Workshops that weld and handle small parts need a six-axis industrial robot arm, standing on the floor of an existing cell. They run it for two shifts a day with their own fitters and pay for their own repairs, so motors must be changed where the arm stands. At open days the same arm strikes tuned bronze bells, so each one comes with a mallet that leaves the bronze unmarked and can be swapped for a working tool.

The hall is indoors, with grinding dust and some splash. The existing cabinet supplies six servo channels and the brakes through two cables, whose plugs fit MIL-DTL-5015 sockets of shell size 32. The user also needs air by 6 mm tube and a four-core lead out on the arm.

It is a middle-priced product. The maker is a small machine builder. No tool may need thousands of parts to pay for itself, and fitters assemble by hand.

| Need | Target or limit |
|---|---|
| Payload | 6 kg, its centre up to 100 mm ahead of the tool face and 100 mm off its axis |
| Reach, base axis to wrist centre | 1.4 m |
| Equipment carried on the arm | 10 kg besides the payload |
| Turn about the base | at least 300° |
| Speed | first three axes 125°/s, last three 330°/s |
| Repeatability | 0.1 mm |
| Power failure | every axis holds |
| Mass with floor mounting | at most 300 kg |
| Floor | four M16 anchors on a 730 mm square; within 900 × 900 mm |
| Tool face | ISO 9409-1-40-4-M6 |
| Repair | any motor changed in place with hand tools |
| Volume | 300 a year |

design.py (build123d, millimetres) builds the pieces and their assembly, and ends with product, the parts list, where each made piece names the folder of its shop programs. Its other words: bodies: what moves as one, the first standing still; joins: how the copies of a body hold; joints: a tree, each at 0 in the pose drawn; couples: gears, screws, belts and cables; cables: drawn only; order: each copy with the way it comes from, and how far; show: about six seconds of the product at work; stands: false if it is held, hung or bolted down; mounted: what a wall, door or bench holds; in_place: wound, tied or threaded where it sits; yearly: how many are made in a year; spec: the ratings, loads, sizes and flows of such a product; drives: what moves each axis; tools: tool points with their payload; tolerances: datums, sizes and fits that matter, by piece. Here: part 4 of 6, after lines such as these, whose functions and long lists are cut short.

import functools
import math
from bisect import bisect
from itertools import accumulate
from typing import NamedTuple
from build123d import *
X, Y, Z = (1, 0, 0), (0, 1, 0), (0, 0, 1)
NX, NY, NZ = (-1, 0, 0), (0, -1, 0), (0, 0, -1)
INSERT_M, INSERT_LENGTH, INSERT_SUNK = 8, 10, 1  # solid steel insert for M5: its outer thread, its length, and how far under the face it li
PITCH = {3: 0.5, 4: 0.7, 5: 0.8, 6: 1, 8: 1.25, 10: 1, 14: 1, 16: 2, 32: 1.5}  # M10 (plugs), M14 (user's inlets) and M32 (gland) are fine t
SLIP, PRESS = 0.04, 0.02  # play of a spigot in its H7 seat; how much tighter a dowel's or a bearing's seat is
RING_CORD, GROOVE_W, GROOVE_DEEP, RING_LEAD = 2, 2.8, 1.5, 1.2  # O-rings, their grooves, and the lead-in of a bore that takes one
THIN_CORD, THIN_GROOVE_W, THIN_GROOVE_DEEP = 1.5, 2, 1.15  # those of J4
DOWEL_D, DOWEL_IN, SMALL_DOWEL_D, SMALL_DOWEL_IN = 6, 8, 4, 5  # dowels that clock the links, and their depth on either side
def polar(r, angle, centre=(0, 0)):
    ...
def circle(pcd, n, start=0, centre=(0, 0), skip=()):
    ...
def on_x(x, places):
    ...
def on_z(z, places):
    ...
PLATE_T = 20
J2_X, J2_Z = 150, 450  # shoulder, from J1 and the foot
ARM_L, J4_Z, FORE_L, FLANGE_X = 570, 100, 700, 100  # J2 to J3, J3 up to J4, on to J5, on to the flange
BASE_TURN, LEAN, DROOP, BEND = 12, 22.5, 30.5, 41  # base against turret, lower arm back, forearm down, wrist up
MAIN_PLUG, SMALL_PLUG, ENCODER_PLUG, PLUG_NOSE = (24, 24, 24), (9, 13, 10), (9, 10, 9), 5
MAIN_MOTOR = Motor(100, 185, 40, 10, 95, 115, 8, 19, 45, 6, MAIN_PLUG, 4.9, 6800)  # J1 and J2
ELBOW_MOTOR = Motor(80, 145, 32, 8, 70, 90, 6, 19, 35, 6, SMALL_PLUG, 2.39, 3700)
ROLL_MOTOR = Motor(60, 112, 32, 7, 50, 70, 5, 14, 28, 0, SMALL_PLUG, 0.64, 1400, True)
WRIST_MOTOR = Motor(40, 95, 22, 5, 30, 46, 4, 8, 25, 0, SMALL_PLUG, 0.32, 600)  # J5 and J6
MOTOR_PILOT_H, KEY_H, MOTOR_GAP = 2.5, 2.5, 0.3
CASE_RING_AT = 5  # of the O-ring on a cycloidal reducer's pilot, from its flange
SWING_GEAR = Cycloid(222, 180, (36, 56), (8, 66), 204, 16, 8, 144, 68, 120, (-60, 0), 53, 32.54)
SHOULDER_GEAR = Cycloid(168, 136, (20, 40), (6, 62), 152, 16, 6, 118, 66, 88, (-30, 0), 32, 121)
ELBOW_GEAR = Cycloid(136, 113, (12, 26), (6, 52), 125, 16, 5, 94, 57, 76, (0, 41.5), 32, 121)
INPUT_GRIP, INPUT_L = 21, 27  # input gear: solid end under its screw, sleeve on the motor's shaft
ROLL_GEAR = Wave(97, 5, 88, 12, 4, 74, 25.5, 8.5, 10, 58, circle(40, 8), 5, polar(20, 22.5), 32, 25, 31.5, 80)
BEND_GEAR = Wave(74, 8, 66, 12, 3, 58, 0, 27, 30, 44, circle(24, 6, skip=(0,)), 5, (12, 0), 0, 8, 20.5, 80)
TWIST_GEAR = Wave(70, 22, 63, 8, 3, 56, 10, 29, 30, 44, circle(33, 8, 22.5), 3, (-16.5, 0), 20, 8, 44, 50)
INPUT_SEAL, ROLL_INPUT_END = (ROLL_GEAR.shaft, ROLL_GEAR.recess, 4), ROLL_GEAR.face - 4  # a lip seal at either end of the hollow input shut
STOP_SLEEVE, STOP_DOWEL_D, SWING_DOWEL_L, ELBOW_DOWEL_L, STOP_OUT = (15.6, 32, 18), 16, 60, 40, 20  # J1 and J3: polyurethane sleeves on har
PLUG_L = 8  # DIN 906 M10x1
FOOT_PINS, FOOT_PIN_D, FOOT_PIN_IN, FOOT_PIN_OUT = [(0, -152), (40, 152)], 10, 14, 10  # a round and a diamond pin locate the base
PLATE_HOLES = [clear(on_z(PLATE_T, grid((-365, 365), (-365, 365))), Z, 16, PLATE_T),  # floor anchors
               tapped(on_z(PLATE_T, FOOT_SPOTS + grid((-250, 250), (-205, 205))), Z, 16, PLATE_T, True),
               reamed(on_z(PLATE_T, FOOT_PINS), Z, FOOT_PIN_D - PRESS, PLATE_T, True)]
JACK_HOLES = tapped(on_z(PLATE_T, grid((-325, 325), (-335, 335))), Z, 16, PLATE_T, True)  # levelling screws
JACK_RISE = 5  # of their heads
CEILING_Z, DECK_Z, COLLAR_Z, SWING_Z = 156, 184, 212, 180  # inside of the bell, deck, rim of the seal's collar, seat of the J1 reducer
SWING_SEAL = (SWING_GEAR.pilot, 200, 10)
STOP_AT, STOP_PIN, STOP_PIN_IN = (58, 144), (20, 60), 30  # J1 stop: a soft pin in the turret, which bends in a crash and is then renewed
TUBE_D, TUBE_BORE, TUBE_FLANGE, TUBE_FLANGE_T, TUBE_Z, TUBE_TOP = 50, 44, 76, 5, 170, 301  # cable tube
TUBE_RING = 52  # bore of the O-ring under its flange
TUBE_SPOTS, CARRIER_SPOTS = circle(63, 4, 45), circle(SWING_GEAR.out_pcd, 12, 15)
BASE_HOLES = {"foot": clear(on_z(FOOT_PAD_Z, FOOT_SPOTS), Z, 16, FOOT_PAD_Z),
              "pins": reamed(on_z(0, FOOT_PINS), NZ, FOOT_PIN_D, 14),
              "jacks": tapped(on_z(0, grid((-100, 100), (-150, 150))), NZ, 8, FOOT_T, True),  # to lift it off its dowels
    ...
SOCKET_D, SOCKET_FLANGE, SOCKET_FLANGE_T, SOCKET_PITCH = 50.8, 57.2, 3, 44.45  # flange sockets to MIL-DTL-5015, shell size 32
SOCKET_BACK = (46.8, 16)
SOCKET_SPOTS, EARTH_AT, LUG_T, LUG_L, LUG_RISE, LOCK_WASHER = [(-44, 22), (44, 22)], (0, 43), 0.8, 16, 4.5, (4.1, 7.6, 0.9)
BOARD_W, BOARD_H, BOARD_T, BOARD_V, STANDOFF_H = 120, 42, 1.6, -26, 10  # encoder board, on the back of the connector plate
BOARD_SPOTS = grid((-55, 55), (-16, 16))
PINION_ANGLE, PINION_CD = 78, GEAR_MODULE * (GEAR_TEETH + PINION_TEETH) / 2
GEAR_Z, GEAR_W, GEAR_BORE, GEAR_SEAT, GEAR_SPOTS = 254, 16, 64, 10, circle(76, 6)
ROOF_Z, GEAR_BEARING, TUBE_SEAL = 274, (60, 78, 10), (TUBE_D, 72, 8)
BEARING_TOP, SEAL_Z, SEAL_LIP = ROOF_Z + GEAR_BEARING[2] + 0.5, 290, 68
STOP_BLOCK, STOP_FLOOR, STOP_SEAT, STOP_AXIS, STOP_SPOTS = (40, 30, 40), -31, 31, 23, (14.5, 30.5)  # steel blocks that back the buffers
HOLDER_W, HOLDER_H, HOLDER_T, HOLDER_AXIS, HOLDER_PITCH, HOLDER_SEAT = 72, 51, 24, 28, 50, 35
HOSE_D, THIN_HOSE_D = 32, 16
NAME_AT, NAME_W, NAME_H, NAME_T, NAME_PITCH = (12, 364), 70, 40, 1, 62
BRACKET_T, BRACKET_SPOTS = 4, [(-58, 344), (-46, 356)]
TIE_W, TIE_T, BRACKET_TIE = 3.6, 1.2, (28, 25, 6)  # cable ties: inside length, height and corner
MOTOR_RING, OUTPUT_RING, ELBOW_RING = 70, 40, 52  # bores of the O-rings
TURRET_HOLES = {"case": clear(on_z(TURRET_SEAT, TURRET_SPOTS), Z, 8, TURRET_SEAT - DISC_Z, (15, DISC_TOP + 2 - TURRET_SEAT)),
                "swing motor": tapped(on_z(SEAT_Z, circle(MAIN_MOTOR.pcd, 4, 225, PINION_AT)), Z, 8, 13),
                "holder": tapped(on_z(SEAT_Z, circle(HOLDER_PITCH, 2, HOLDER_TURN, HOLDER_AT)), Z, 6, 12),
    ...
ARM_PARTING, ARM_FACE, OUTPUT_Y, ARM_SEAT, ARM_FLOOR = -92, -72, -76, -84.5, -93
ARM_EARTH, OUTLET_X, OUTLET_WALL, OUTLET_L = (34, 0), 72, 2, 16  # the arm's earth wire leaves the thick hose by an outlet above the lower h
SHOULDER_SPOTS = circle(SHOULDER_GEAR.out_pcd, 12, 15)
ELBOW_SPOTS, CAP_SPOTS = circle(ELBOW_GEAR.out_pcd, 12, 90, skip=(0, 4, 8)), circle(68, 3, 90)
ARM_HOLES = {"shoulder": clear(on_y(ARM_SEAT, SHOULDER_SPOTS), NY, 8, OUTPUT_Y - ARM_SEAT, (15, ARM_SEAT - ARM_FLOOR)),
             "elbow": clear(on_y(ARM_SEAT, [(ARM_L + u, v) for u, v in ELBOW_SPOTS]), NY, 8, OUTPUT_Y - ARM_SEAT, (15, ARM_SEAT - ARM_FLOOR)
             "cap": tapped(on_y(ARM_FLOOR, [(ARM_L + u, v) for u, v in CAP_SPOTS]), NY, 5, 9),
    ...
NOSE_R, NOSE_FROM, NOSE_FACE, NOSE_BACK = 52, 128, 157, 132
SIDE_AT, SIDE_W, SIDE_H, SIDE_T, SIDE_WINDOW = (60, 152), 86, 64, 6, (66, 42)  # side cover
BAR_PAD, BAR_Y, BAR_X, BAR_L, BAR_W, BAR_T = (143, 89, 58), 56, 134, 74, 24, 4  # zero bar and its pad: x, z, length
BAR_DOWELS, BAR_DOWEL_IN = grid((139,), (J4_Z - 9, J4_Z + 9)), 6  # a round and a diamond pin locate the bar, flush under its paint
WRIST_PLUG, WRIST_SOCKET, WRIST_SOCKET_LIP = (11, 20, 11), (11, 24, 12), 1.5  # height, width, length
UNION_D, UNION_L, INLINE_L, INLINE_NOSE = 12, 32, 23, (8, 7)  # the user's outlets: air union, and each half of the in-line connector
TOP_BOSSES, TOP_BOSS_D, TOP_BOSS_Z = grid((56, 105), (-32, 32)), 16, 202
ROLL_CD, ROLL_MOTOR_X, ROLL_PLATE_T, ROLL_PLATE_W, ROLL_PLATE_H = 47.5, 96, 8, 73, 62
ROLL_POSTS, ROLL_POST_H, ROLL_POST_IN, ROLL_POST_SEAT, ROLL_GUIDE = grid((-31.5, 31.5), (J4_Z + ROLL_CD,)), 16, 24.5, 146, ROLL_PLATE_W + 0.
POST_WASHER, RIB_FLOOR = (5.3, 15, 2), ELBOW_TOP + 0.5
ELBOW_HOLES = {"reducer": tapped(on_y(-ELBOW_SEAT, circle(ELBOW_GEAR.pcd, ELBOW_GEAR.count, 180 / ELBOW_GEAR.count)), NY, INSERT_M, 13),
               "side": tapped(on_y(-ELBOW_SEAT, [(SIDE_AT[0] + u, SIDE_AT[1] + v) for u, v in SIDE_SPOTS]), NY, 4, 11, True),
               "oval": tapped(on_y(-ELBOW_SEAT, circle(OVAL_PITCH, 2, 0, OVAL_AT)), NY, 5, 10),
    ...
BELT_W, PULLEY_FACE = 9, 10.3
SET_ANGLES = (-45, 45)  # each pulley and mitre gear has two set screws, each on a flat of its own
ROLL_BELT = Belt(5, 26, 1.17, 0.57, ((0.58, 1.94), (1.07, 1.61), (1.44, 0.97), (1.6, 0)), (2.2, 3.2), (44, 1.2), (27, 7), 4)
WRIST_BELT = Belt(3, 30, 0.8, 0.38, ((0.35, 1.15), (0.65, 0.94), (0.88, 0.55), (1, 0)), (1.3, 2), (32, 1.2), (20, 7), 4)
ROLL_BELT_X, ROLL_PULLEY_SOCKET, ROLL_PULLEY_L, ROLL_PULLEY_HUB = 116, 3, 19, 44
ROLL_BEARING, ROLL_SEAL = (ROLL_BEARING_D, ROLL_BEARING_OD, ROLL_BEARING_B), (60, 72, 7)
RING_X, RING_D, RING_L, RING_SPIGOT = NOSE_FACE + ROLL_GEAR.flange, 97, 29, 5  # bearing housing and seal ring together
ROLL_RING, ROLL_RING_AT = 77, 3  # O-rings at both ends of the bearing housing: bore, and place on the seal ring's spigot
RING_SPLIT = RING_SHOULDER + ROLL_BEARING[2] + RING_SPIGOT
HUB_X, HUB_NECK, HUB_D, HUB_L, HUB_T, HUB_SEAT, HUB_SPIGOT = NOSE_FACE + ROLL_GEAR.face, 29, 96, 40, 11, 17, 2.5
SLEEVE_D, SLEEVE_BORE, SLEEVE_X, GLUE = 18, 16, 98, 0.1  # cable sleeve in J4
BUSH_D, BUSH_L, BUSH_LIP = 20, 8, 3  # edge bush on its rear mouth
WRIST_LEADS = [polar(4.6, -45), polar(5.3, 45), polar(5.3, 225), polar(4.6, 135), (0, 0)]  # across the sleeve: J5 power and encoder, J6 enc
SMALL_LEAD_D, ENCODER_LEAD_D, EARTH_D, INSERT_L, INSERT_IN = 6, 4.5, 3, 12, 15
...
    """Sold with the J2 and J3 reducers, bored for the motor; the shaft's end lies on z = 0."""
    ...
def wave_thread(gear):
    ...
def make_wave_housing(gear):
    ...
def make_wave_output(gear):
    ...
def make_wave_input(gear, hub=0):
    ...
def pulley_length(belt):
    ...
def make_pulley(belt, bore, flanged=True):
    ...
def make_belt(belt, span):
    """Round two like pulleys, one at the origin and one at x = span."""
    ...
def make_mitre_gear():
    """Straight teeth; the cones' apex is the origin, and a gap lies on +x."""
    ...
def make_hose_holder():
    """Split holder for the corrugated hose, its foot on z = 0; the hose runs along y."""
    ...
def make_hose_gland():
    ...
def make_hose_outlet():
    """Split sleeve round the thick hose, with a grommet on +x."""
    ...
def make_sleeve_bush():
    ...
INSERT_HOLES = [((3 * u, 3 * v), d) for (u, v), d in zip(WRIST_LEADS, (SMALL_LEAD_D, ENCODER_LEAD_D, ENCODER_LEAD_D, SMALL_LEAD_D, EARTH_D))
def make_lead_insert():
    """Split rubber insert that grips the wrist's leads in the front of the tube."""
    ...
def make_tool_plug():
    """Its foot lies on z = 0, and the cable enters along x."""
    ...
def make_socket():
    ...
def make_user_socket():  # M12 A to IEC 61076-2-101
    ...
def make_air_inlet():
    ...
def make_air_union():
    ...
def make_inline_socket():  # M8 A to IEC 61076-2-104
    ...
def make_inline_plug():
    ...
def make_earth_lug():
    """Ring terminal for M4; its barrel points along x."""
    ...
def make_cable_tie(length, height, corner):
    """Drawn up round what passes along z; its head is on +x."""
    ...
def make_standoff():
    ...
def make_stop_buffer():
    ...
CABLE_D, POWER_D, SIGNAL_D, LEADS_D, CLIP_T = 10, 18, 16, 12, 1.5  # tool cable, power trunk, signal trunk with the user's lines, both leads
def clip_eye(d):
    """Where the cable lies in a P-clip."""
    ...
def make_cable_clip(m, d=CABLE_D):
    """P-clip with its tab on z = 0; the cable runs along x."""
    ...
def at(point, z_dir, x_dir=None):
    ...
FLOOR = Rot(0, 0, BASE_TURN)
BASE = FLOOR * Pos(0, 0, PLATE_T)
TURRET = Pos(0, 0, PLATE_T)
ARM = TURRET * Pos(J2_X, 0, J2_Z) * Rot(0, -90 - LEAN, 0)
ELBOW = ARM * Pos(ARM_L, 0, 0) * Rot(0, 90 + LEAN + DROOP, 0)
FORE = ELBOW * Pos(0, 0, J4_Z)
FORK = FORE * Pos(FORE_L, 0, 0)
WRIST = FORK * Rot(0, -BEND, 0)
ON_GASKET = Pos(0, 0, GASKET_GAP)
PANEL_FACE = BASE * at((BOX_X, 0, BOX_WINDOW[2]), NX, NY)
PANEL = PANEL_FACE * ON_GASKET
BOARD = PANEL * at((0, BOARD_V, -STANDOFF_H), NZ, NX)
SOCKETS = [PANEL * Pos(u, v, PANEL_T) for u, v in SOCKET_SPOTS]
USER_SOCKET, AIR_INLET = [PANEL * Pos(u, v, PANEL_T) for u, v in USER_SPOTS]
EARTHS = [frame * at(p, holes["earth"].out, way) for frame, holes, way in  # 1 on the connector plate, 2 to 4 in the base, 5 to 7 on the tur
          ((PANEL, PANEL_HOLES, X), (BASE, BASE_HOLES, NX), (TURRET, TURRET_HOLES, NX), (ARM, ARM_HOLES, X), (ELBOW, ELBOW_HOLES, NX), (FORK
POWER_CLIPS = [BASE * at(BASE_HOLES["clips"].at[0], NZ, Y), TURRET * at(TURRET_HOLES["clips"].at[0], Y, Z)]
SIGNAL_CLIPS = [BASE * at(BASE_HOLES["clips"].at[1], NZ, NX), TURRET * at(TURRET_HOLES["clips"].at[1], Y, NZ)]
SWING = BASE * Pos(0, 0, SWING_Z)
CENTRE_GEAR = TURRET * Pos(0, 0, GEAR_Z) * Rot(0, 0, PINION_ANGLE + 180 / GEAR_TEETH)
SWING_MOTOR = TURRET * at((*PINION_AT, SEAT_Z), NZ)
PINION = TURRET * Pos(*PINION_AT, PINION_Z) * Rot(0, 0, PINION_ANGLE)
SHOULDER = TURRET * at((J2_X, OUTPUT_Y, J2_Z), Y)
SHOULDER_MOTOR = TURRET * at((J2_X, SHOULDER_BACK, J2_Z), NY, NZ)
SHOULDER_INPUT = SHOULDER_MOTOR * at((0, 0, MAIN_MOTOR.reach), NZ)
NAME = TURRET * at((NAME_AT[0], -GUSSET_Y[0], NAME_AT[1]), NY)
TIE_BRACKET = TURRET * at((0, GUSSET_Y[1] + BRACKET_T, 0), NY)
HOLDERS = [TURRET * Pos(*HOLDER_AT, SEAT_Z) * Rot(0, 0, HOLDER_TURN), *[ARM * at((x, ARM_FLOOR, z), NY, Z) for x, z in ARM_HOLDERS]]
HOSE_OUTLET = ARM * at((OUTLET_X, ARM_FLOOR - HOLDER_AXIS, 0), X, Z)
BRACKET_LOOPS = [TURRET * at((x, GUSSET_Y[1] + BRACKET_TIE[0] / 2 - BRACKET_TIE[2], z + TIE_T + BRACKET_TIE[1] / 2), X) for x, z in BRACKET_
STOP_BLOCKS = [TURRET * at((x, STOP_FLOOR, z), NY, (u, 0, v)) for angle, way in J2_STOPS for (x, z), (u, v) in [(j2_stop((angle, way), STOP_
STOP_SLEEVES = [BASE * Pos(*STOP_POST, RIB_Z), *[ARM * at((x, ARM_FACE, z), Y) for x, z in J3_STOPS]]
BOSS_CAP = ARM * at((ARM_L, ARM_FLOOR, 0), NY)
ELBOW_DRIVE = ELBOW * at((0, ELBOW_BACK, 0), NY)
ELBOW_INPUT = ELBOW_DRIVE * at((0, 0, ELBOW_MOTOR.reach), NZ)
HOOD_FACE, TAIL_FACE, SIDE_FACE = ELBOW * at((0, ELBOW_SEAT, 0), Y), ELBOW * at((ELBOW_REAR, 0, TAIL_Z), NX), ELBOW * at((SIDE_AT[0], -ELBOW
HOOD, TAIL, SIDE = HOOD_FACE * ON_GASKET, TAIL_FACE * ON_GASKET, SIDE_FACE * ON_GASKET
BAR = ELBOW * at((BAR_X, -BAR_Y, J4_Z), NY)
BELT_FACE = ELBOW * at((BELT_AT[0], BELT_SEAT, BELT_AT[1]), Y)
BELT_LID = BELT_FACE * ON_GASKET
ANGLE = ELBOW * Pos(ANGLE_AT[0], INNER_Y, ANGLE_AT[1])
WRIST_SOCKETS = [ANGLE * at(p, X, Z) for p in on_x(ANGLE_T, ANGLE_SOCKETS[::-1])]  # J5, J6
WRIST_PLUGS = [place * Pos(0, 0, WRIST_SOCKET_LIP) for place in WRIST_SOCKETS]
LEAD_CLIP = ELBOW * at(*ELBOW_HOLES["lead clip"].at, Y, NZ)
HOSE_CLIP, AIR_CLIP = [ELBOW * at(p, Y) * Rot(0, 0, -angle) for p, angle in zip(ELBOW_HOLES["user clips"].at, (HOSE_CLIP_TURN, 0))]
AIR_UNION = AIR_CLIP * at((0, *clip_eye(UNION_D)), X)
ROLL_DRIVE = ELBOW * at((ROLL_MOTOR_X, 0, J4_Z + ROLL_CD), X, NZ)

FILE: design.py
ROLL_PLATE = ELBOW * at((ROLL_MOTOR_X + ROLL_PLATE_T, 0, J4_Z + ROLL_CD), NX)
ROLL = FORE * at((NOSE_FACE, 0, 0), X)
BEARING_RING = FORE * at((RING_X, 0, 0), X)
SEAL_RING = BEARING_RING * Pos(0, 0, RING_SPLIT)
SLEEVE = FORE * at((SLEEVE_X, 0, 0), X)
INSERT = FORE * at((NECK_END - INSERT_IN - INSERT_L, 0, 0), X)
HUB = FORE * at((HUB_X, 0, 0), X)

ROLL_PULLEY = FORE * at((NOSE_FACE - ROLL_GEAR.shaft_end + ROLL_PULLEY_SOCKET - ROLL_PULLEY_L, 0, 0), X, Z)
ROLL_SHAFT = ROLL_DRIVE * Rot(0, 0, 180 / ROLL_BELT.teeth)
ROLL_MOTOR_PULLEY = ROLL_SHAFT * Pos(0, 0, ROLL_BELT_X - ROLL_MOTOR_X - PULLEY_FACE / 2 - ROLL_BELT.flange[1] - ROLL_BELT.hub[1])
LID_FACES = [FORK * at((LID_X, 0, side * LID_Z), (0, 0, side)) for side in (1, -1)]
COVER_FACES = [FORK * at((0, side * FORK_HALF, 0), (0, side, 0)) for side in (-1, 1)]
LIDS, COVERS = [[face * ON_GASKET for face in faces] for faces in (LID_FACES, COVER_FACES)]
WRIST_PLATES = [FORK * at((-cd, side * (RECESS_Y + MOTOR_PLATE[2]), 0), (0, -side, 0)) for cd, side in ((BEND_CD, 1), (TWIST_CD, -1))]
WRIST_MOTORS = [FORK * at((-cd, side * RECESS_Y, 0), (0, side, 0), Z) for cd, side in ((BEND_CD, 1), (TWIST_CD, -1))]
WRIST_SHAFTS = [FORK * at((-cd, side * RECESS_Y, 0), (0, side, 0)) for cd, side in ((BEND_CD, 1), (TWIST_CD, -1))]
WRIST_PULLEYS = [FORK * at((x, side * (WRIST_PULLEY_Y + pulley_length(WRIST_BELT)), 0), (0, -side, 0), X if x else NX)
                 for x, side in ((-BEND_CD, 1), (-TWIST_CD, -1), (0, 1), (0, -1))]  # hubs outward; the motors' first
BELT_Y = WRIST_PULLEY_Y + WRIST_BELT.flange[1] + PULLEY_FACE / 2
BEND_UNIT = FORK * at((0, BEND_SEAT_Y + BEND_GEAR.flange, 0), NY)
TRUNNION = WRIST * at((0, -BODY_R, 0), NY)
CROSS = FORK * at((0, 0, 0), NY, NX)
TWIST_UNIT = WRIST * at((BODY_FACE, 0, 0), X)
TWIST_MITRE = WRIST * at((0, 0, 0), X, NY) * Rot(0, 0, 180 / MITRE_TEETH + BEND)
FLANGE = WRIST * at((FLANGE_X - FLANGE_T, 0, 0), X, Z)
CHUCK = FLANGE * Pos(0, 0, FLANGE_T)
TOOL_SOCKET = CHUCK * at(TOOL_PLUG_AT, X, Z)
ROD = CHUCK * at((0, 0, ROD_CROSS), ROD_WAY, Y) * Pos(0, 0, -ROD_IN)
HEAD = ROD * at((0, 0, ROD_L + HEAD_NECK / 2 + 0.5 - HEAD_IN), Y, Z)
CLIPS = [ELBOW * Pos(*TOP_BOSSES[2], TOP_BOSS_Z), FORK * Pos(*FORK_HOLES["clip"].at[0])]
INLINE = CLIPS[0] * at((INLINE_L / 2, *clip_eye(CABLE_D)), X)
MOTORS = [(SWING_MOTOR, MAIN_MOTOR), (SHOULDER_MOTOR, MAIN_MOTOR), (ELBOW_DRIVE, ELBOW_MOTOR), (ROLL_DRIVE, ROLL_MOTOR), *[(frame, WRIST_MOTOR) for frame in WRIST_MOTORS]]
POWER_PLUGS, ENCODER_PLUGS = [[frame * motor_mouths(motor)[k] for frame, motor in MOTORS] for k in (0, 1)]


def screws(frame, holes, lift=0):
    """Places of the screws that bear on these holes, lift above their mouths."""
    return [frame * at(p, holes.out) * Pos(0, 0, lift) for p in holes.at]


def motor_screws(frame, motor):
    return [frame * at(p, NZ) for p in on_z(-motor.flange, circle(motor.pcd, 4, 45))]


def hub_screws(frame, shaft, z, length=6):
    """Places of a hub's set screws, with their tips on the flats."""
    return [frame * Rot(0, 0, angle) * at((shaft / 2 - FLAT + length, 0, z), X) for angle in SET_ANGLES]


def dowels(*seats):
    """Places of the dowels that stand on the floors of these seats."""
    return [place for frame, holes in seats for place in screws(frame, holes, -holes.depth)]


def diamonds(frame, holes, *spigots):
    """Places of the diamond pins in these seats, each with a relieved side toward the axis of its spigot."""
    out = Vector(holes.out)
    return [frame * Location(Plane(Vector(p) - out * holes.depth, x_dir=out.cross(Vector(p) - Vector(spigot)).cross(out), z_dir=out)) for p, spigot in zip(holes.at, spigots or [(0, 0, 0)])]


LINK_DOWELS = [*diamonds(BASE, BASE_HOLES["dowel"]), *diamonds(TURRET, TURRET_HOLES["swing dowel"]), *diamonds(TURRET, TURRET_HOLES["shoulder dowel"], (J2_X, 0, J2_Z)),
               *diamonds(ARM, ARM_HOLES["dowels"], (0, 0, 0), (ARM_L, 0, 0)), *diamonds(ELBOW, ELBOW_HOLES["dowel"]), *diamonds(HUB, HUB_HOLES["tube dowel"]), *diamonds(FORK, FORK_HOLES["dowel"])]
OUTPUT_DOWELS = dowels((HUB, HUB_HOLES["reducer dowel"]), (WRIST, BODY_HOLES["dowel"]), (FLANGE, FLANGE_HOLES["dowel"]))
PLATE_PINS = diamonds(FLOOR, PLATE_HOLES[2]._replace(depth=FOOT_PIN_IN), *PLATE_HOLES[2].at[::-1])
BAR_PINS = diamonds(ELBOW, ELBOW_HOLES["bar dowels"], *ELBOW_HOLES["bar dowels"].at[::-1])
POST_WASHERS = [ELBOW * at(p, X) for p in on_x(ROLL_POST_SEAT, ROLL_POSTS)]

# name: thread, length, places; class 12.9, set with medium thread lock, but for the earth screws, which go in dry on a spring washer
# In cast aluminium they are tightened to 1.2 N m (M3), 2.5 (M4), 5 (M5) and 9 (M6); those that carry a link hold by one and a half diameters of thread or more.
# The J3 case's screws hold in steel inserts and take 9 N m: at a friction of 0.15 they pass 1350 N m, and its output screws, at 40 N m, 1280; an emergency stop asks 1225.
CAP_SCREWS = {
    "Foot screw": (16, 45, screws(BASE, BASE_HOLES["foot"], 3)),
    "Levelling screw": (16, PLATE_T + JACK_RISE, screws(FLOOR, JACK_HOLES, JACK_RISE)),
    "Tube screw": (4, 12, screws(BASE, BASE_HOLES["tube"], TUBE_FLANGE_T)),
    "Carrier screw": (8, 70, screws(BASE, BASE_HOLES["carrier"], CARRIER_SEAT)),
    "Connector plate screw": (5, 16, screws(PANEL, PANEL_HOLES["base"])),
    "Socket screw": (4, 8, screws(PANEL, PANEL_HOLES["socket screws"], SOCKET_FLANGE_T)),
    "Earth screw": (4, 8, [place * Pos(0, 0, LUG_T + LOCK_WASHER[2]) for place in EARTHS]),
    "Trunk clip screw": (5, 10, [place * Pos(0, 0, CLIP_T) for pair in zip(POWER_CLIPS, SIGNAL_CLIPS) for place in pair]),
    "Board screw": (3, 6, [BOARD * Pos(u, v, BOARD_T) for u, v in BOARD_SPOTS]),
    "Stop block screw": (8, 45, [s for place in STOP_BLOCKS for s in screws(place, STOP_BLOCK_HOLES["screws"])]),
    "Gear screw": (4, 16, screws(CENTRE_GEAR, GEAR_HOLES)),
    "Turret screw": (8, 65, screws(TURRET, TURRET_HOLES["case"])),
    "Main motor screw": (8, 20, motor_screws(SWING_MOTOR, MAIN_MOTOR) + motor_screws(SHOULDER_MOTOR, MAIN_MOTOR)),
    "Shoulder case screw": (6, 30, screws(TURRET, TURRET_HOLES["reducer"], SHOULDER_GEAR.flange[1] - SHOULDER_GEAR.flange[0])),
    "Input gear screw": (6, 30, [place * at((0, 0, -INPUT_GRIP), NZ) for place in (SHOULDER_INPUT, ELBOW_INPUT)]),
    "Name plate screw": (3, 6, screws(TURRET, TURRET_HOLES["name"], NAME_T)),
    "Bracket screw": (5, 12, screws(TURRET, TURRET_HOLES["bracket"], BRACKET_T)),
    "Holder screw": (6, 45, [place * Pos(u, v, HOLDER_SEAT) for place in HOLDERS for u, v in circle(HOLDER_PITCH, 2)]),
    "Shoulder output screw": (8, 20, screws(ARM, ARM_HOLES["shoulder"])),
    "Elbow output screw": (8, 20, screws(ARM, ARM_HOLES["elbow"])),
    "Boss cap screw": (5, 12, screws(BOSS_CAP, CAP_HOLES)),
    "Elbow case screw": (5, 25, screws(ELBOW, ELBOW_HOLES["reducer"], ELBOW_GEAR.flange[1] - ELBOW_GEAR.flange[0])),
    "Elbow motor screw": (6, 20, motor_screws(ELBOW_DRIVE, ELBOW_MOTOR)),
    "Hood screw": (4, 14, screws(HOOD, HOOD_HOLES) + screws(TAIL, TAIL_HOLES)),
    "Side cover screw": (4, 14, screws(SIDE, SIDE_HOLES["housing"])),
    "Zero bar screw": (4, 10, screws(BAR, BAR_HOLES["screws"])),
    "Pad screw": (5, 8, screws(ELBOW, ELBOW_HOLES["bar pad"])),
    "Belt cover screw": (4, 10, screws(BELT_LID, BELT_COVER_HOLES)),
    "Connector bracket screw": (4, 8, screws(ANGLE, ANGLE_HOLES)),
    "Lead clip screw": (4, 8, [LEAD_CLIP * Pos(0, 0, CLIP_T)]),
    "Roll motor screw": (5, 12, motor_screws(ROLL_DRIVE, ROLL_MOTOR)),
    "Roll plate screw": (5, 50, [place * Pos(0, 0, POST_WASHER[2]) for place in POST_WASHERS]),
    "Tension screw": (4, 16, screws(ELBOW, ELBOW_HOLES["jack"])),
    "Roll pulley screw": (3, 20, screws(ROLL_PULLEY, ROLL_PULLEY_HOLES)),
    "Seal ring screw": (4, 45, screws(SEAL_RING, RING_HOLES)),
    "Hub screw": (5, 25, screws(HUB, HUB_HOLES["reducer screws"])),
    "Forearm screw": (5, 20, screws(HUB, HUB_HOLES["tube screws"], NECK_FLANGE_T)),
    "Fork screw": (6, 25, screws(FORK, FORK_HOLES["neck"], NECK_FLANGE_T)),
    "Fork side screw": (6, 20, screws(FORK, FORK_HOLES["neck sides"], NECK_FLANGE_T) + screws(FORK, FORK_HOLES["neck edges"], NECK_FLANGE_T)),
    "Index screw": (3, 6, screws(FORK, FORK_HOLES["index"], INDEX[2])),
    "Lid screw": (4, 10, [s for place in LIDS for s in screws(place, LID_HOLES)]),
    "Cover screw": (4, 12, [s for place in COVERS for s in screws(place, COVER_HOLES)]),
    "Wrist motor screw": (4, 10, [s for place in WRIST_MOTORS for s in motor_screws(place, WRIST_MOTOR)]),
    "Motor plate screw": (4, 12, screws(FORK, FORK_HOLES["bend plate"], MOTOR_PLATE[2]) + screws(FORK, FORK_HOLES["twist plate"], MOTOR_PLATE[2])),
    "Bend case screw": (3, 14, screws(FORK, FORK_HOLES["reducer"], BEND_GEAR.flange)),
    "Bend output screw": (5, 12, screws(WRIST, BODY_HOLES["bend"])),
    "Trunnion screw": (3, 25, screws(TRUNNION, TRUNNION_HOLES)),
    "Twist case screw": (3, 30, screws(WRIST, BODY_HOLES["reducer"], TWIST_GEAR.flange)),
    "Flange screw": (3, 16, screws(FLANGE, FLANGE_HOLES["reducer"])),
    "Tool screw": (6, 35, screws(CHUCK, CHUCK_HOLES["flange"])),
    "Tool plug screw": (3, 16, screws(CHUCK, CHUCK_HOLES["plug"], TOOL_PLUG[2] - 4)),
    "Elbow clip screw": (5, 10, [place * Pos(0, 0, CLIP_T) for place in (CLIPS[0], HOSE_CLIP, AIR_CLIP)]),
    "Wrist clip screw": (4, 6, [CLIPS[1] * Pos(0, 0, CLIP_T)]),
}
# name: thread, length, key, places of the top face; plugs go in with sealant, set screws with medium thread lock
# Two M4 at 1.5 N m hold 3.5 N m on a shaft of 8; J5 and J6 ask 0.9 at most.
SET_SCREWS = {
    "Grease plug": (10, PLUG_L, 5, screws(BASE, BASE_HOLES["grease"], -1) + screws(TURRET, TURRET_HOLES["grease"]) + screws(TURRET, TURRET_HOLES["shoulder grease"]) + screws(ARM, ARM_HOLES["grease"])
                    + screws(ELBOW, ELBOW_HOLES["grease"]) + screws(WRIST, BODY_HOLES["grease"])),
    "Port plug": (10, PLUG_L, 5, screws(ELBOW, ELBOW_HOLES["port"]) + screws(ELBOW, ELBOW_HOLES["second port"])),
    "Roll grease screw": (5, 5, 2.5, [s for port in RING_PORTS for s in screws(BEARING_RING, port, -0.2)]),
    "Pinion set screw": (5, 6, 2.5, [PINION * at((-MAIN_MOTOR.shaft / 2 - 6, 0, PINION_SCREW.at[0][2]), NX)]),
    "Roll set screw": (4, 6, 2, hub_screws(ROLL_MOTOR_PULLEY, ROLL_MOTOR.shaft, ROLL_BELT.hub[1] / 2)),
    "Pulley set screw": (4, 6, 2, [s for place in WRIST_PULLEYS for s in hub_screws(place, WRIST_MOTOR.shaft, WRIST_BELT.hub[1] / 2)]),
    "Mitre set screw": (4, 6, 2, [s for place in (CROSS, TWIST_MITRE) for s in hub_screws(place, SHAFT_BEARING[0], MITRE_SCREW_AT)]),
    "Rod set screw": (6, 12, 3, [CHUCK * at((0, -ROD_D / 2 - 12, ROD_CROSS), NY)]),
}


def placed(name):
    """All copies of a screw."""
    *size, places = CAP_SCREWS.get(name) or SET_SCREWS[name]
    return [place * (make_cap_screw if name in CAP_SCREWS else make_set_screw)(*size) for place in places]


def like(piece, places):
    return [place * piece for place in places]


if __name__ == "__main__":
    main_motors = [SWING_MOTOR, SHOULDER_MOTOR]
    gear_bearing, cheek_bearing = TURRET * Pos(0, 0, ROOF_Z), TRUNNION * Pos(0, 0, TRUNNION_END - CHEEK_BEARING[2])
    shaft_bearings = [TRUNNION * Pos(0, 0, z) for z in (-TRUNNION_PILOT, TRUNNION_L - SHAFT_BEARING[2])]
    ring_z = RING_CORD / 2 - GROOVE_DEEP
    case_seal = lambda gear: Pos(0, 0, gear.flange[1] + CASE_RING_AT) * make_o_ring(case_ring(gear))
    assembly = Compound(children=[
        FLOOR * make_floor_plate(),  # Floor plate-1
        BASE * make_base(),  # Base-1
        PLATE_PINS[0] * make_pin(FOOT_PIN_D, FOOT_PIN_IN + FOOT_PIN_OUT),  # Foot pin-1
        PLATE_PINS[1] * make_diamond_pin(FOOT_PIN_D, FOOT_PIN_IN, FOOT_PIN_OUT, SLIP),  # Foot diamond pin-1
        *like(make_ring(17, 30, 3), screws(BASE, BASE_HOLES["foot"])),  # Foot washer
        BASE * Pos(0, 0, TUBE_Z) * make_cable_tube(),  # Cable tube-1
        BASE * Pos(0, 0, TUBE_Z + ring_z) * make_o_ring(TUBE_RING),  # Tube O-ring-1
        SWING * case_seal(SWING_GEAR),  # Swing case O-ring-1
        SHOULDER * case_seal(SHOULDER_GEAR),  # Shoulder case O-ring-1
        ELBOW * at((0, OUTPUT_Y, 0), Y) * case_seal(ELBOW_GEAR),  # Elbow case O-ring-1
        BASE * at((0, 0, COLLAR_Z - 1), NZ) * make_oil_seal(SWING_SEAL),  # Swing seal-1
        PANEL_FACE * make_connector_gasket(),  # Connector gasket-1
        PANEL * make_connector_plate(),  # Connector plate-1
        SOCKETS[0] * make_socket(),  # Power socket-1
        SOCKETS[1] * make_socket(),  # Signal socket-1
        USER_SOCKET * make_user_socket(),  # User socket-1
        AIR_INLET * make_air_inlet(),  # Air inlet-1
        *like(make_earth_lug(), EARTHS),  # Earth lug
        *like(make_ring(*LOCK_WASHER), [place * Pos(0, 0, LUG_T) for place in EARTHS]),  # Earth washer
        *like(make_cable_clip(5, POWER_D), POWER_CLIPS),  # Power trunk clip
        *like(make_cable_clip(5, SIGNAL_D), SIGNAL_CLIPS),  # Trunk clip
        *like(make_standoff(), [BOARD * Pos(u, v, -STANDOFF_H) for u, v in BOARD_SPOTS]),  # Standoff
        BOARD * make_encoder_board(),  # Encoder board-1
        *like(make_stop_block(), STOP_BLOCKS),  # Stop block
        *like(make_stop_buffer(), [place * at((0, 0, STOP_AXIS), NX) for place in STOP_BLOCKS]),  # Stop buffer
        *like(make_ring(*STOP_SLEEVE), STOP_SLEEVES),  # Stop sleeve
        STOP_SLEEVES[0] * Pos(0, 0, STOP_OUT - SWING_DOWEL_L) * make_pin(STOP_DOWEL_D, SWING_DOWEL_L),  # Swing stop dowel-1
        *like(make_pin(STOP_DOWEL_D, ELBOW_DOWEL_L), [place * Pos(0, 0, STOP_OUT - ELBOW_DOWEL_L) for place in STOP_SLEEVES[1:]]),  # Elbow stop dowel
        *like(make_diamond_pin(), LINK_DOWELS),  # Link dowel
        *like(make_pin(SMALL_DOWEL_D, 2 * SMALL_DOWEL_IN), OUTPUT_DOWELS),  # Output dowel
        *like(make_plug(MAIN_PLUG), POWER_PLUGS[:2]),  # Main power plug
        *like(make_plug(SMALL_PLUG), POWER_PLUGS[2:]),  # Power plug
        *like(make_plug(ENCODER_PLUG), ENCODER_PLUGS),  # Encoder plug
        SWING * make_cycloid_carrier(SWING_GEAR, CARRIER_SPOTS),  # Swing reducer carrier-1
        TURRET * Pos(0, 0, SWING_Z) * Rot(0, 0, PINION_ANGLE) * make_cycloid_case(SWING_GEAR),  # Swing reducer case-1
        CENTRE_GEAR * Pos(0, 0, SWING_Z - GEAR_Z) * make_swing_input(),  # Swing reducer input-1
        CENTRE_GEAR * make_centre_gear(),  # Centre gear-1
        gear_bearing * make_bearing_ring(GEAR_BEARING, False),  # Gear bearing inner ring-1
        gear_bearing * make_bearing_ring(GEAR_BEARING, True),  # Gear bearing outer ring-1
        TURRET * make_turret(),  # Turret-1
        TURRET * at((0, 0, SEAL_Z + TUBE_SEAL[2]), NZ) * make_oil_seal(TUBE_SEAL),  # Tube seal-1
        screws(TURRET, TURRET_HOLES["stop pin"], -TURRET_HOLES["stop pin"].depth)[0] * make_pin(*STOP_PIN),  # Stop pin-1
        PINION * make_pinion(),  # Pinion-1
        *like(make_motor_stator(MAIN_MOTOR), main_motors),  # Main motor stator
        *like(make_motor_brake(MAIN_MOTOR), main_motors),  # Main motor brake
        *like(make_motor_encoder(MAIN_MOTOR), main_motors),  # Main motor encoder
        *like(make_motor_rotor(MAIN_MOTOR), [SWING_MOTOR * Rot(0, 0, -PINION_ANGLE), SHOULDER_MOTOR]),  # Main motor rotor
        *like(make_o_ring(MOTOR_RING), [place * Pos(0, 0, MOTOR_PILOT_H - ring_z) for place in main_motors]),  # Main motor O-ring
        SHOULDER * Rot(0, 0, 11.25) * make_cycloid_case(SHOULDER_GEAR),  # Shoulder reducer case-1
        ARM * at((0, OUTPUT_Y, 0), Y) * make_cycloid_carrier(SHOULDER_GEAR, [(u, -v) for u, v in SHOULDER_SPOTS]),  # Shoulder reducer carrier-1
        SHOULDER_INPUT * make_input_gear(),  # Shoulder reducer input gear-1
        NAME * make_name_plate(),  # Name plate-1
        TIE_BRACKET * make_cable_bracket(),  # Cable bracket-1
        *like(make_hose_holder(), HOLDERS),  # Hose holder
        *like(make_cable_tie(*BRACKET_TIE), BRACKET_LOOPS),  # Bracket tie
        ARM * make_lower_arm(),  # Lower arm-1
        *like(make_o_ring(OUTPUT_RING), [ARM * at((x, OUTPUT_Y + ring_z, 0), Y) for x in (0, ARM_L)]),  # Output O-ring
        BOSS_CAP * make_boss_cap(),  # Boss cap-1
        HOSE_OUTLET * make_hose_outlet(),  # Hose outlet-1
        ELBOW * make_elbow_housing(),  # Elbow housing-1
        *like(make_ring(ELBOW_GEAR.screw, INSERT_M, INSERT_LENGTH), screws(ELBOW, ELBOW_HOLES["reducer"], -INSERT_SUNK - INSERT_LENGTH)),  # Thread insert
        ELBOW * at((0, OUTPUT_Y, 0), Y) * Rot(0, 0, 180 / ELBOW_GEAR.count) * make_cycloid_case(ELBOW_GEAR),  # Elbow reducer case-1
        ARM * at((ARM_L, OUTPUT_Y, 0), Y) * make_cycloid_carrier(ELBOW_GEAR, [(u, -v) for u, v in ELBOW_SPOTS]),  # Elbow reducer carrier-1
        ELBOW_INPUT * make_input_gear(),  # Elbow reducer input gear-1
        ELBOW_DRIVE * make_motor_stator(ELBOW_MOTOR),  # Elbow motor stator-1
        ELBOW_DRIVE * make_motor_brake(ELBOW_MOTOR),  # Elbow motor brake-1
        ELBOW_DRIVE * make_motor_encoder(ELBOW_MOTOR),  # Elbow motor encoder-1
        ELBOW_DRIVE * make_motor_rotor(ELBOW_MOTOR),  # Elbow motor rotor-1

        ELBOW_DRIVE * Pos(0, 0, MOTOR_PILOT_H - ring_z) * make_o_ring(ELBOW_RING),  # Elbow motor O-ring-1
        HOOD_FACE * make_elbow_hood_gasket(),  # Elbow hood gasket-1
        TAIL_FACE * make_tail_hood_gasket(),  # Tail hood gasket-1
        SIDE_FACE * make_side_cover_gasket(),  # Side cover gasket-1
        HOOD * make_elbow_hood(),  # Elbow hood-1
        TAIL * make_tail_hood(),  # Tail hood-1
        SIDE * make_side_cover(),  # Side cover-1
        SIDE * Pos(0, 0, SIDE_T) * make_hose_gland(),  # Hose gland-1
        BAR * make_zero_bar(),  # Zero bar-1
        BAR_PINS[0] * make_pin(SMALL_DOWEL_D, BAR_DOWEL_IN + BAR_T),  # Bar dowel-1
        BAR_PINS[1] * make_diamond_pin(SMALL_DOWEL_D, BAR_DOWEL_IN, BAR_T, 0),  # Bar diamond pin-1
        BELT_FACE * make_belt_cover_gasket(),  # Belt cover gasket-1
        BELT_LID * make_belt_cover(),  # Belt cover-1
        ANGLE * make_connector_bracket(),  # Connector bracket-1
        *like(make_wrist_socket(), WRIST_SOCKETS),  # Wrist socket
        *like(make_plug(WRIST_PLUG), WRIST_PLUGS),  # Wrist plug
        LEAD_CLIP * make_cable_clip(4, LEADS_D),  # Lead clip-1
        HOSE_CLIP * make_cable_clip(5, THIN_HOSE_D),  # Hose clip-1
        AIR_CLIP * make_cable_clip(5, UNION_D),  # Air union clip-1
        AIR_UNION * make_air_union(),  # Air union-1
        INLINE * make_inline_socket(),  # Inline socket-1
        INLINE * make_inline_plug(),  # Inline plug-1
        CLIPS[0] * make_cable_clip(5),  # Elbow cable clip-1
        ROLL_PLATE * make_roll_motor_plate(),  # Roll motor plate-1
        *like(make_ring(*POST_WASHER), POST_WASHERS),  # Roll plate washer
        ROLL_DRIVE * make_motor_stator(ROLL_MOTOR),  # Roll motor stator-1
        ROLL_DRIVE * make_motor_brake(ROLL_MOTOR),  # Roll motor brake-1
        ROLL_DRIVE * make_motor_encoder(ROLL_MOTOR),  # Roll motor encoder-1
        ROLL_SHAFT * make_motor_rotor(ROLL_MOTOR),  # Roll motor rotor-1
        ROLL_MOTOR_PULLEY * make_pulley(ROLL_BELT, ROLL_MOTOR.shaft),  # Roll motor pulley-1
        FORE * at((ROLL_BELT_X, 0, 0), X, Z) * make_belt(ROLL_BELT, ROLL_CD),  # Roll belt-1
        ROLL_PULLEY * make_roll_pulley(),  # Roll pulley-1
        ROLL * make_wave_housing(ROLL_GEAR),  # Roll reducer housing-1
        ROLL * make_wave_output(ROLL_GEAR),  # Roll reducer output-1
        ROLL * Rot(0, 0, 90) * make_wave_input(ROLL_GEAR),  # Roll reducer input-1
        *like(make_oil_seal(INPUT_SEAL), [ROLL * Pos(0, 0, -ROLL_GEAR.back), ROLL * at((0, 0, ROLL_INPUT_END), NZ)]),  # Roll reducer seal
        *like(make_o_ring(ROLL_RING, THIN_CORD), [BEARING_RING * Pos(0, 0, THIN_CORD / 2 - THIN_GROOVE_DEEP), SEAL_RING * Pos(0, 0, -ROLL_RING_AT)]),  # Roll O-ring
        BEARING_RING * make_bearing_housing(),  # Bearing housing-1
        HUB * make_roll_bearing_inner_ring(),  # Roll bearing inner ring-1
        HUB * make_roll_bearing_outer_ring(),  # Roll bearing outer ring-1
        SEAL_RING * make_seal_ring(),  # Seal ring-1
        SEAL_RING * at((0, 0, SEAL_RING_L), NZ) * make_oil_seal(ROLL_SEAL),  # Roll seal-1
        HUB * make_roll_hub(),  # Roll hub-1
        SLEEVE * make_cable_sleeve(),  # Cable sleeve-1
        SLEEVE * make_sleeve_bush(),  # Sleeve bush-1
        INSERT * make_lead_insert(),  # Lead insert-1
        FORE * make_forearm_tube(),  # Forearm tube-1
        FORK * make_wrist_fork(),  # Wrist fork-1
        *like(make_wrist_lid_gasket(), LID_FACES),  # Wrist lid gasket
        *like(make_wrist_cover_gasket(), COVER_FACES),  # Wrist cover gasket
        *like(make_wrist_lid(), LIDS),  # Wrist lid
        *like(make_wrist_cover(), COVERS),  # Wrist cover
        CLIPS[1] * make_cable_clip(4, GUIDE_D),  # Wrist cable clip-1
        FORK * Pos(*INDEX_AT) * make_index_plate(),  # Index plate-1
        *like(make_wrist_motor_plate(), WRIST_PLATES),  # Wrist motor plate
        *like(make_motor_stator(WRIST_MOTOR), WRIST_MOTORS),  # Wrist motor stator
        *like(make_motor_brake(WRIST_MOTOR), WRIST_MOTORS),  # Wrist motor brake
        *like(make_motor_encoder(WRIST_MOTOR), WRIST_MOTORS),  # Wrist motor encoder
        *like(make_motor_rotor(WRIST_MOTOR), WRIST_SHAFTS),  # Wrist motor rotor
        *like(make_pulley(WRIST_BELT, WRIST_MOTOR.shaft), WRIST_PULLEYS[:2]),  # Wrist pulley
        *like(make_pulley(WRIST_BELT, WRIST_MOTOR.shaft, False), WRIST_PULLEYS[2:]),  # Driven pulley
        FORK * at((-BEND_CD, BELT_Y, 0), Y) * make_belt(WRIST_BELT, BEND_CD),  # Bend belt-1
        FORK * at((-TWIST_CD, -BELT_Y, 0), NY) * make_belt(WRIST_BELT, TWIST_CD),  # Twist belt-1
        BEND_UNIT * make_wave_housing(BEND_GEAR),  # Bend reducer housing-1
        BEND_UNIT * Rot(0, 0, BEND) * make_wave_output(BEND_GEAR),  # Bend reducer output-1
        BEND_UNIT * Rot(0, 0, 180) * make_wave_input(BEND_GEAR, 0.5),  # Bend reducer input-1
        WRIST * make_wrist_body(),  # Wrist body-1
        TRUNNION * make_trunnion(),  # Trunnion-1
        cheek_bearing * make_bearing_ring(CHEEK_BEARING, False),  # Cheek bearing inner ring-1
        cheek_bearing * make_bearing_ring(CHEEK_BEARING, True),  # Cheek bearing outer ring-1
        *like(make_bearing_ring(SHAFT_BEARING, False), shaft_bearings),  # Shaft bearing inner ring
        *like(make_bearing_ring(SHAFT_BEARING, True), shaft_bearings),  # Shaft bearing outer ring
        CROSS * Rot(0, 0, SET_ANGLES[0]) * make_cross_shaft(),  # Cross shaft-1
        TRUNNION * Pos(0, 0, TRUNNION_L) * make_ring(SHAFT_BEARING[0], CROSS_COLLAR, WRIST_PULLEY_Y - BODY_R - TRUNNION_L),  # Shim ring-1
        *like(make_mitre_gear(), [CROSS, TWIST_MITRE]),  # Mitre gear
        TWIST_MITRE * Pos(0, 0, MITRE_BACK) * make_ring(*MITRE_SPACER),  # Mitre spacer-1
        TWIST_UNIT * make_wave_housing(TWIST_GEAR),  # Twist reducer housing-1
        TWIST_UNIT * Rot(0, 0, 90) * make_wave_output(TWIST_GEAR),  # Twist reducer output-1
        TWIST_MITRE * Pos(0, 0, BODY_FACE) * make_wave_input(TWIST_GEAR, BODY_FACE - MITRE_BACK),  # Twist reducer input-1
        FLANGE * make_tool_flange(),  # Tool flange-1
        diamonds(CHUCK, CHUCK_HOLES["pin"])[0] * make_diamond_pin(head=FLANGE_PIN_IN),  # Tool pin-1
        CHUCK * make_mallet_holder(),  # Mallet holder-1
        TOOL_SOCKET * make_tool_plug(),  # Tool plug-1
        ROD * make_mallet_rod(),  # Mallet rod-1
        HEAD * make_mallet_head(),  # Mallet head-1
        *placed("Foot screw"),  # Foot screw
        *placed("Levelling screw"),  # Levelling screw
        *placed("Tube screw"),  # Tube screw
        *placed("Carrier screw"),  # Carrier screw
        *placed("Connector plate screw"),  # Connector plate screw
        *placed("Socket screw"),  # Socket screw
        *placed("Earth screw"),  # Earth screw
        *placed("Trunk clip screw"),  # Trunk clip screw
        *placed("Board screw"),  # Board screw
        *placed("Stop block screw"),  # Stop block screw
        *placed("Gear screw"),  # Gear screw
        *placed("Turret screw"),  # Turret screw
        *placed("Main motor screw"),  # Main motor screw
        *placed("Shoulder case screw"),  # Shoulder case screw
        *placed("Input gear screw"),  # Input gear screw
        *placed("Name plate screw"),  # Name plate screw
        *placed("Bracket screw"),  # Bracket screw
        *placed("Holder screw"),  # Holder screw
        *placed("Shoulder output screw"),  # Shoulder output screw
        *placed("Elbow output screw"),  # Elbow output screw
        *placed("Boss cap screw"),  # Boss cap screw
        *placed("Elbow case screw"),  # Elbow case screw
        *placed("Elbow motor screw"),  # Elbow motor screw
        *placed("Hood screw"),  # Hood screw
        *placed("Side cover screw"),  # Side cover screw
        *placed("Zero bar screw"),  # Zero bar screw
        *placed("Pad screw"),  # Pad screw
        *placed("Belt cover screw"),  # Belt cover screw
        *placed("Connector bracket screw"),  # Connector bracket screw
        *placed("Lead clip screw"),  # Lead clip screw
        *placed("Roll motor screw"),  # Roll motor screw
        *placed("Roll plate screw"),  # Roll plate screw
        *placed("Tension screw"),  # Tension screw
        *placed("Roll pulley screw"),  # Roll pulley screw
        *placed("Seal ring screw"),  # Seal ring screw
        *placed("Hub screw"),  # Hub screw
        *placed("Forearm screw"),  # Forearm screw
        *placed("Fork screw"),  # Fork screw
        *placed("Fork side screw"),  # Fork side screw
        *placed("Index screw"),  # Index screw
        *placed("Lid screw"),  # Lid screw
        *placed("Cover screw"),  # Cover screw
        *placed("Wrist motor screw"),  # Wrist motor screw
        *placed("Motor plate screw"),  # Motor plate screw
        *placed("Bend case screw"),  # Bend case screw
        *placed("Bend output screw"),  # Bend output screw
        *placed("Trunnion screw"),  # Trunnion screw
        *placed("Twist case screw"),  # Twist case screw
        *placed("Flange screw"),  # Flange screw
        *placed("Tool screw"),  # Tool screw
        *placed("Tool plug screw"),  # Tool plug screw
        *placed("Elbow clip screw"),  # Elbow clip screw
        *placed("Wrist clip screw"),  # Wrist clip screw
        *placed("Grease plug"),  # Grease plug
        *placed("Port plug"),  # Port plug
        *placed("Roll grease screw"),  # Roll grease screw
        *placed("Pinion set screw"),  # Pinion set screw
        *placed("Roll set screw"),  # Roll set screw
        *placed("Pulley set screw"),  # Pulley set screw
        *placed("Mitre set screw"),  # Mitre set screw
        *placed("Rod set screw"),  # Rod set screw
    ])


# ---- The product
BLUE, BLACK, STEEL, DARK = "#2744c4 paint", "black paint", "steel", "blackened steel"
COUNT = {**dict.fromkeys(("Stop block", "Stop buffer", "Elbow stop dowel", "Main motor O-ring", "Main power plug", "Output O-ring", "Roll plate washer", "Wrist lid", "Wrist lid gasket",
                          "Wrist cover", "Wrist cover gasket", "Wrist motor plate", "Wrist pulley", "Driven pulley", "Shaft bearing inner ring", "Shaft bearing outer ring", "Mitre gear", "Bracket tie",
                          "Trunk clip", "Power trunk clip", "Wrist socket", "Wrist plug", "Roll reducer seal", "Roll O-ring"), 2), "Thread insert": ELBOW_GEAR.count,
         "Foot washer": 4, "Standoff": 4, "Hose holder": 3, "Stop sleeve": 3, "Power plug": 4, "Encoder plug": 6, "Earth lug": len(EARTHS), "Earth washer": len(EARTHS),
         "Link dowel": len(LINK_DOWELS), "Output dowel": len(OUTPUT_DOWELS), **{name: len(screw[-1]) for name, screw in (CAP_SCREWS | SET_SCREWS).items()}}
GASKETS = ("Connector gasket", "Elbow hood gasket", "Tail hood gasket", "Side cover gasket", "Wrist lid gasket", "Wrist cover gasket", "Belt cover gasket")
PLUGS = ("Grease plug", "Port plug")
PAINTED_SCREWS = ("Foot screw", "Connector plate screw", "Turret screw", "Shoulder case screw", "Shoulder output screw", "Bracket screw", "Boss cap screw", "Elbow case screw", "Hood screw",
                  "Side cover screw", "Zero bar screw", "Roll plate screw", "Tension screw", "Stop block screw", "Seal ring screw", "Forearm screw", "Fork screw", "Lid screw", "Cover screw",
                  "Pad screw", "Belt cover screw", "Fork side screw", "Index screw")


def named(*items):
    """Copies: all of a piece, or (piece, first) or (piece, first, last)."""
    spans = [(item, 1, COUNT.get(item, 1)) if isinstance(item, str) else (item[0], item[1], item[-1]) for item in items]
    return [f"{name}-{k}" for name, first, last in spans for k in range(first, last + 1)]


def point(frame, p=(0, 0, 0)):
    return [round(v, 4) for v in (frame * Pos(*p)).position]


def heading(frame, way=Z):
    return [round(v, 7) for v in ((frame * Pos(*way)).position - frame.position).normalized()]


def made(name, material, finish, **more):
    return {name: {"folder": name.lower().replace(" ", "_"), "material": material, "finish": finish, **more}}


def bought(name, catalogue, material, finish, grams, *threads, **more):
    return {name: {"bought": catalogue, "material": material, "finish": finish, "grams": grams, **({"threads": sum(threads, [])} if threads else {}), **more}}


def thread(spots, out, d, length, male=False, pitch=0):
    return [{"male": male, "d": d, "pitch": pitch or PITCH[d], "from": list(p), "to": list(Vector(p) - Vector(out) * length)} for p in spots]


def servo(name, motor, rating):
    catalogue = f"AC servo motor {motor.frame} frame, 220 V, {rating}, {motor.torque} N m, 3000 rpm rated and 6000 at most, with shaft seal, 24 V brake, thermal protector and 17-bit absolute encoder"
    shaft = [thread([(0, 0, motor.reach)], Z, 6, 14)] if motor.key else []
    return {**bought(f"{name} motor stator", catalogue, STEEL, BLACK, 0.52 * motor.grams), **bought(f"{name} motor brake", catalogue, STEEL, BLACK, 0.2 * motor.grams),
            **bought(f"{name} motor encoder", catalogue, "aluminium", "black plastic", 0.04 * motor.grams), **bought(f"{name} motor rotor", catalogue, STEEL, STEEL, 0.24 * motor.grams, *shaft)}


def wave(name, gear, catalogue, finish, grams, *input_threads):
    return {**bought(f"{name} reducer housing", catalogue, STEEL, finish, grams[0]),
            **bought(f"{name} reducer output", catalogue, STEEL, DARK, grams[1], thread(on_z(gear.face, gear.out_holes), Z, gear.out_screw, wave_thread(gear))),
            **bought(f"{name} reducer input", catalogue, STEEL, STEEL, grams[2], *input_threads)}


def bearing(name, catalogue, grams):
    return {**bought(f"{name} bearing inner ring", catalogue, STEEL, STEEL, 0.4 * grams), **bought(f"{name} bearing outer ring", catalogue, STEEL, STEEL, 0.6 * grams)}


def motor_case(name, k=1):
    return [(f"{name} motor {part}", k) for part in ("stator", "brake", "encoder")]


def motor_parts(part):
    """That part of each motor, from J1 to J6."""
    return named(*[(f"{name} motor {part}", 1, n) for name, n in (("Main", 2), ("Elbow", 1), ("Roll", 1), ("Wrist", 2))])


def earth_stud(*span):
    return [(f"Earth {part}", *span) for part in ("lug", "washer", "screw")]


def hub_thread(hub, z, m, bore):
    return [t for holes in set_holes(hub, z, m) for t in thread(holes.at, holes.out, m, (hub - bore) / 2)]


def pulley_thread(belt, bore):
    return hub_thread(belt.hub[0], belt.hub[1] / 2, belt.screw, bore)


def hinge(name, on, moves, frame, axis=Z, at=(0, 0, 0), span=None):
    return {"name": name, "type": "hinge", "on": on, "moves": moves, "at": point(frame, at), "axis": heading(frame, axis), **({"range": list(span)} if span else {})}


def couple(follows, drive, follower, driver, **how):
    return {"follows": follows, "drive": drive, "between": named(follower, driver), **how}


def drive(joint, motor, k, rated, peak, speed, **more):
    return {"joint": joint, "by": named((f"{motor} motor stator", k), (f"{motor} motor rotor", k)), "rated": rated, "peak": peak, "speed": speed, "brake": True, **more}


def first(*items):
    return {"put": [c for item in items for c in ([item] if item[0] == "@" else named(item))]}


def put(frame, way, travel, *items):
    return {**first(*items), "from": heading(frame, way), "travel": travel}


def steer(frame, moves, *items):
    """Puts it in by several straight moves, given from its place outward."""
    return {**first(*items), "path": [list(Vector(point(frame, move)) - frame.position) for move in moves]}


def group(name, *steps):
    return {"group": name, "steps": list(steps)}


def looped(band):
    return {"put": named(band), "in_place": "wound"}  # an endless belt is laid over its pulleys, an O-ring stretched into its groove


def sealed_gear(name):
    return group(f"{name.lower()} gear", first(f"{name} reducer case", f"{name} reducer carrier", f"{name} reducer input gear"), looped(f"{name} case O-ring"))


def earthed(*span, travel=20):
    return [put(EARTHS[span[0] - 1], Z, travel, piece) for piece in earth_stud(*span)]


def locked(hub, screw, k=1):
    """Both set screws of the k-th hub that takes such screws."""
    return [put(hub, (*polar(1, angle), 0), 40, (screw, n)) for n, angle in enumerate(SET_ANGLES, 2 * k - 1)]


def covered(frame, cover, gasket, fixing, travel=30):
    return [put(frame, Z, travel, piece) for piece in (gasket, cover, fixing)]


def wrist_drive(k, side):
    """The motor passes its opening a little below its final height, where its sockets have room."""
    return [group(f"wrist drive {k}", first(("Wrist motor plate", k)), put(WRIST_MOTORS[k - 1], NZ, 40, *motor_case("Wrist", k), ("Wrist motor rotor", k)),
                  put(WRIST_MOTORS[k - 1], NZ, 110, ("Wrist motor screw", 4 * k - 3, 4 * k)), put(FORK, (0, side, 0), 30, ("Wrist pulley", k)), *locked(WRIST_PULLEYS[k - 1], "Pulley set screw", k)),
            steer(FORK, [(0, 11 * side, 0), (0, 0, -4), (0, 120 * side, 0)], f"@wrist drive {k}"), put(FORK, (0, side, 0), 40, ("Motor plate screw", 4 * k - 3, 4 * k))]


def plugged(k, plug):
    """The plugs of the wrist's motors come down through the window of the lid."""
    pairs = (POWER_PLUGS[k - 1], plug), (ENCODER_PLUGS[k - 1], ("Encoder plug", k))
    if MOTORS[k - 1][1] is WRIST_MOTOR:
        return [steer(frame, [(0, 0, PLUG_NOSE + 1), (0, -y, 0), (45, 0, 0)], item) for (frame, item), (x, y, z) in zip(pairs, motor_plugs(WRIST_MOTOR))]
    return [put(frame, Z, PLUG_NOSE + 3, item) for frame, item in pairs]


def along(body, frame, *points):
    """Points of a cable on a body; six numbers give its heading there too."""
    return [[body, point(frame, p[:3]), *([heading(frame, p[3:])] if p[3:] else [])] for p in points]


def cable(d, finish, *stretches):
    return {"d": d, "finish": finish, "through": sum(stretches, [])}


def power_plug(body, k):
    return along(body, POWER_PLUGS[k - 1], (0, 0, MOTORS[k - 1][1].plug[2], *NZ))


def encoder_plug(body, k):
    return along(body, ENCODER_PLUGS[k - 1], (0, 0, ENCODER_PLUG[2], *NZ))


def at_lug(body, k, way):
    return along(body, EARTHS[k - 1], (LUG_L, 0, LUG_RISE, *way))


def in_clip(body, frame, d=CABLE_D, way=X, aside=(0, 0)):
    reach, height = clip_eye(d)
    return along(body, frame, (0, reach + aside[0], height + aside[1], *way))


def from_socket(k, v=0):
    return along("base", SOCKETS[k], (0, v, -SOCKET_BACK[1], *NZ))


def power_branch(*aside):
    """The power trunk's sleeve ends in its clip on the turret."""
    return in_clip("turret", POWER_CLIPS[1], POWER_D, X, aside)


def signal_branch(*aside):
    return in_clip("turret", SIGNAL_CLIPS[1], SIGNAL_D, NX, aside)


def from_gland(u, v, *points):
    """Out of the thick hose, and on through the elbow."""
    return along("elbow", SIDE, (u, v, SIDE_T + 4, *NZ)) + along("elbow", ELBOW, *points)


def wrist_socket(k, u, v):
    return along("elbow", WRIST_SOCKETS[k - 5], (u, v, -WRIST_SOCKET[2], *Z))


def wrist_plug(k, u, v):
    return along("elbow", WRIST_PLUGS[k - 5], (u, v, WRIST_PLUG[2], *Z))


def to_wrist(k, *points):
    """Through the sleeve of J4, loose along the tube, where it twists, and through the insert into the fork."""
    spot = INSERT_HOLES[k][0]
    return [*along("elbow", SLEEVE, (*WRIST_LEADS[k], -BUSH_LIP, *Z)), *along("forearm", HUB, (*WRIST_LEADS[k], HUB_L, *Z)), *along("forearm", INSERT, (*spot, 0, *Z), (*spot, INSERT_L, *Z)),
            *along("forearm", FORK, *points)]


def coil(x, centre, r, pitch, quarters):
    """A retractile coil along x, from its top."""
    return [(x + pitch * k / 4, *polar(r, 90 - 90 * k, centre), pitch / (2 * math.pi), *polar(r, -90 * k)) for k in range(1, quarters + 1)]


def hose_tie(body, frame):
    """Binds the thin hose, on +x, to the thick one."""
    thick, thin = [polar(HOSE_D / 2 + 1.5, a, (-11, 0)) for a in range(80, 281, 50)], [polar(THIN_HOSE_D / 2 + 1.5, a, (17, 0)) for a in (-70, 0, 70)]
    return cable(3, "white plastic", along(body, frame, *on_z(0, thick + thin + thick[:1])))


POWER_FINISH, SIGNAL_FINISH, SLEEVING, EARTH_FINISH = "black rubber", "grey rubber", "#a9abb0 plastic", "#9acd32 plastic"  # the last is green and yellow
MAIN_LEAD_D, ELBOW_LEAD_D, HARNESS_D, ENCODERS_D, USER_SLEEVE_D = 9, 7, 17, 12, 11
POWER_LOOP = [*along("base", BASE, (62, -76, 132)), *in_clip("base", POWER_CLIPS[0], POWER_D),  # from clip to clip, through J1
              *along("base", BASE, (39, 97, 102), (-65, 95, 32), (-115, 14, 11), (-94, -62, 21), (-39, -81, 72), (-4, -23, 139), (-4, 6, 192), (-3, 8, 266)), *power_branch(0, 0)]
HARNESS = along("turret", TURRET, (-52, 8, 404, *NX), (-88, 8, 403), (-136, -7, 391), (-154, -41, 364), (-132, -77, 339))
SIGNAL_LOOP = [*in_clip("base", SIGNAL_CLIPS[0], SIGNAL_D, NX),
               *along("base", BASE, (73, 65, 145), (102, 15, 127), (92, -60, 71), (34, -86, 27), (-16, -35, 10), (-14, 26, 55), (6, 17, 137), (13, 1, 178), (3, -10, 252), (12, -1, 296)), *signal_branch(0, 0)]
USER_BRANCH = along("turret", TURRET, (15, 15, 395), (-17, 21, 413), (-70, 21, 397), (-142, 6, 385), (-166, -42, 358), (-143, -103, 331), (-82, -156, 312, 1, -0.6, -0.1))
THIN_HOSE = [USER_BRANCH[-1], *along("turret", TURRET, (-3, -248, 240), (68, -279, 238), (126, -264, 288), (155, -206, 366)),
             *along("lower arm", ARM, (-39, -149, -35), (15, -124, -48), (110, -119, -26), (300, -117, -12), (420, -121, -14), (490, -154, -4), (520, -150, -4), (572, -158, -28)),
             *along("elbow", ELBOW, (10, -170, 96), (14, -164, 138), (-8, -126, 172), (-48, -68, 184), (-92, 0, 168), (-90, 52, 128), (-35, 68, 121)),
             *along("elbow", HOSE_CLIP, (-8, *clip_eye(THIN_HOSE_D), *X), (12, *clip_eye(THIN_HOSE_D), *X))]
USER_WAY = SIGNAL_LOOP + USER_BRANCH + THIN_HOSE[1:]
HOSE = [*along("turret", HOLDERS[0], (0, HOLDER_T / 2, HOLDER_AXIS, *NY), (0, -HOLDER_T / 2, HOLDER_AXIS, *NY)), *along("turret", TURRET, (-9, -135, 317), (49, -196, 279), (113, -217, 289), (159, -198, 336)),
        *along("lower arm", ARM, (-48, -142, 7), (15, ARM_FLOOR - HOLDER_AXIS, 0, *X), (OUTLET_X, ARM_FLOOR - HOLDER_AXIS, 0, *X), (160, -119, 13), (340, -117, 17), (499, ARM_FLOOR - HOLDER_AXIS, 6, *X), (580, -129, 10)),
        *along("elbow", ELBOW, (-30, -142, 60), (9, -139, 134), (45, -116, 150)), *along("elbow", SIDE, (0, 0, SIDE_T + 4, *NZ))]
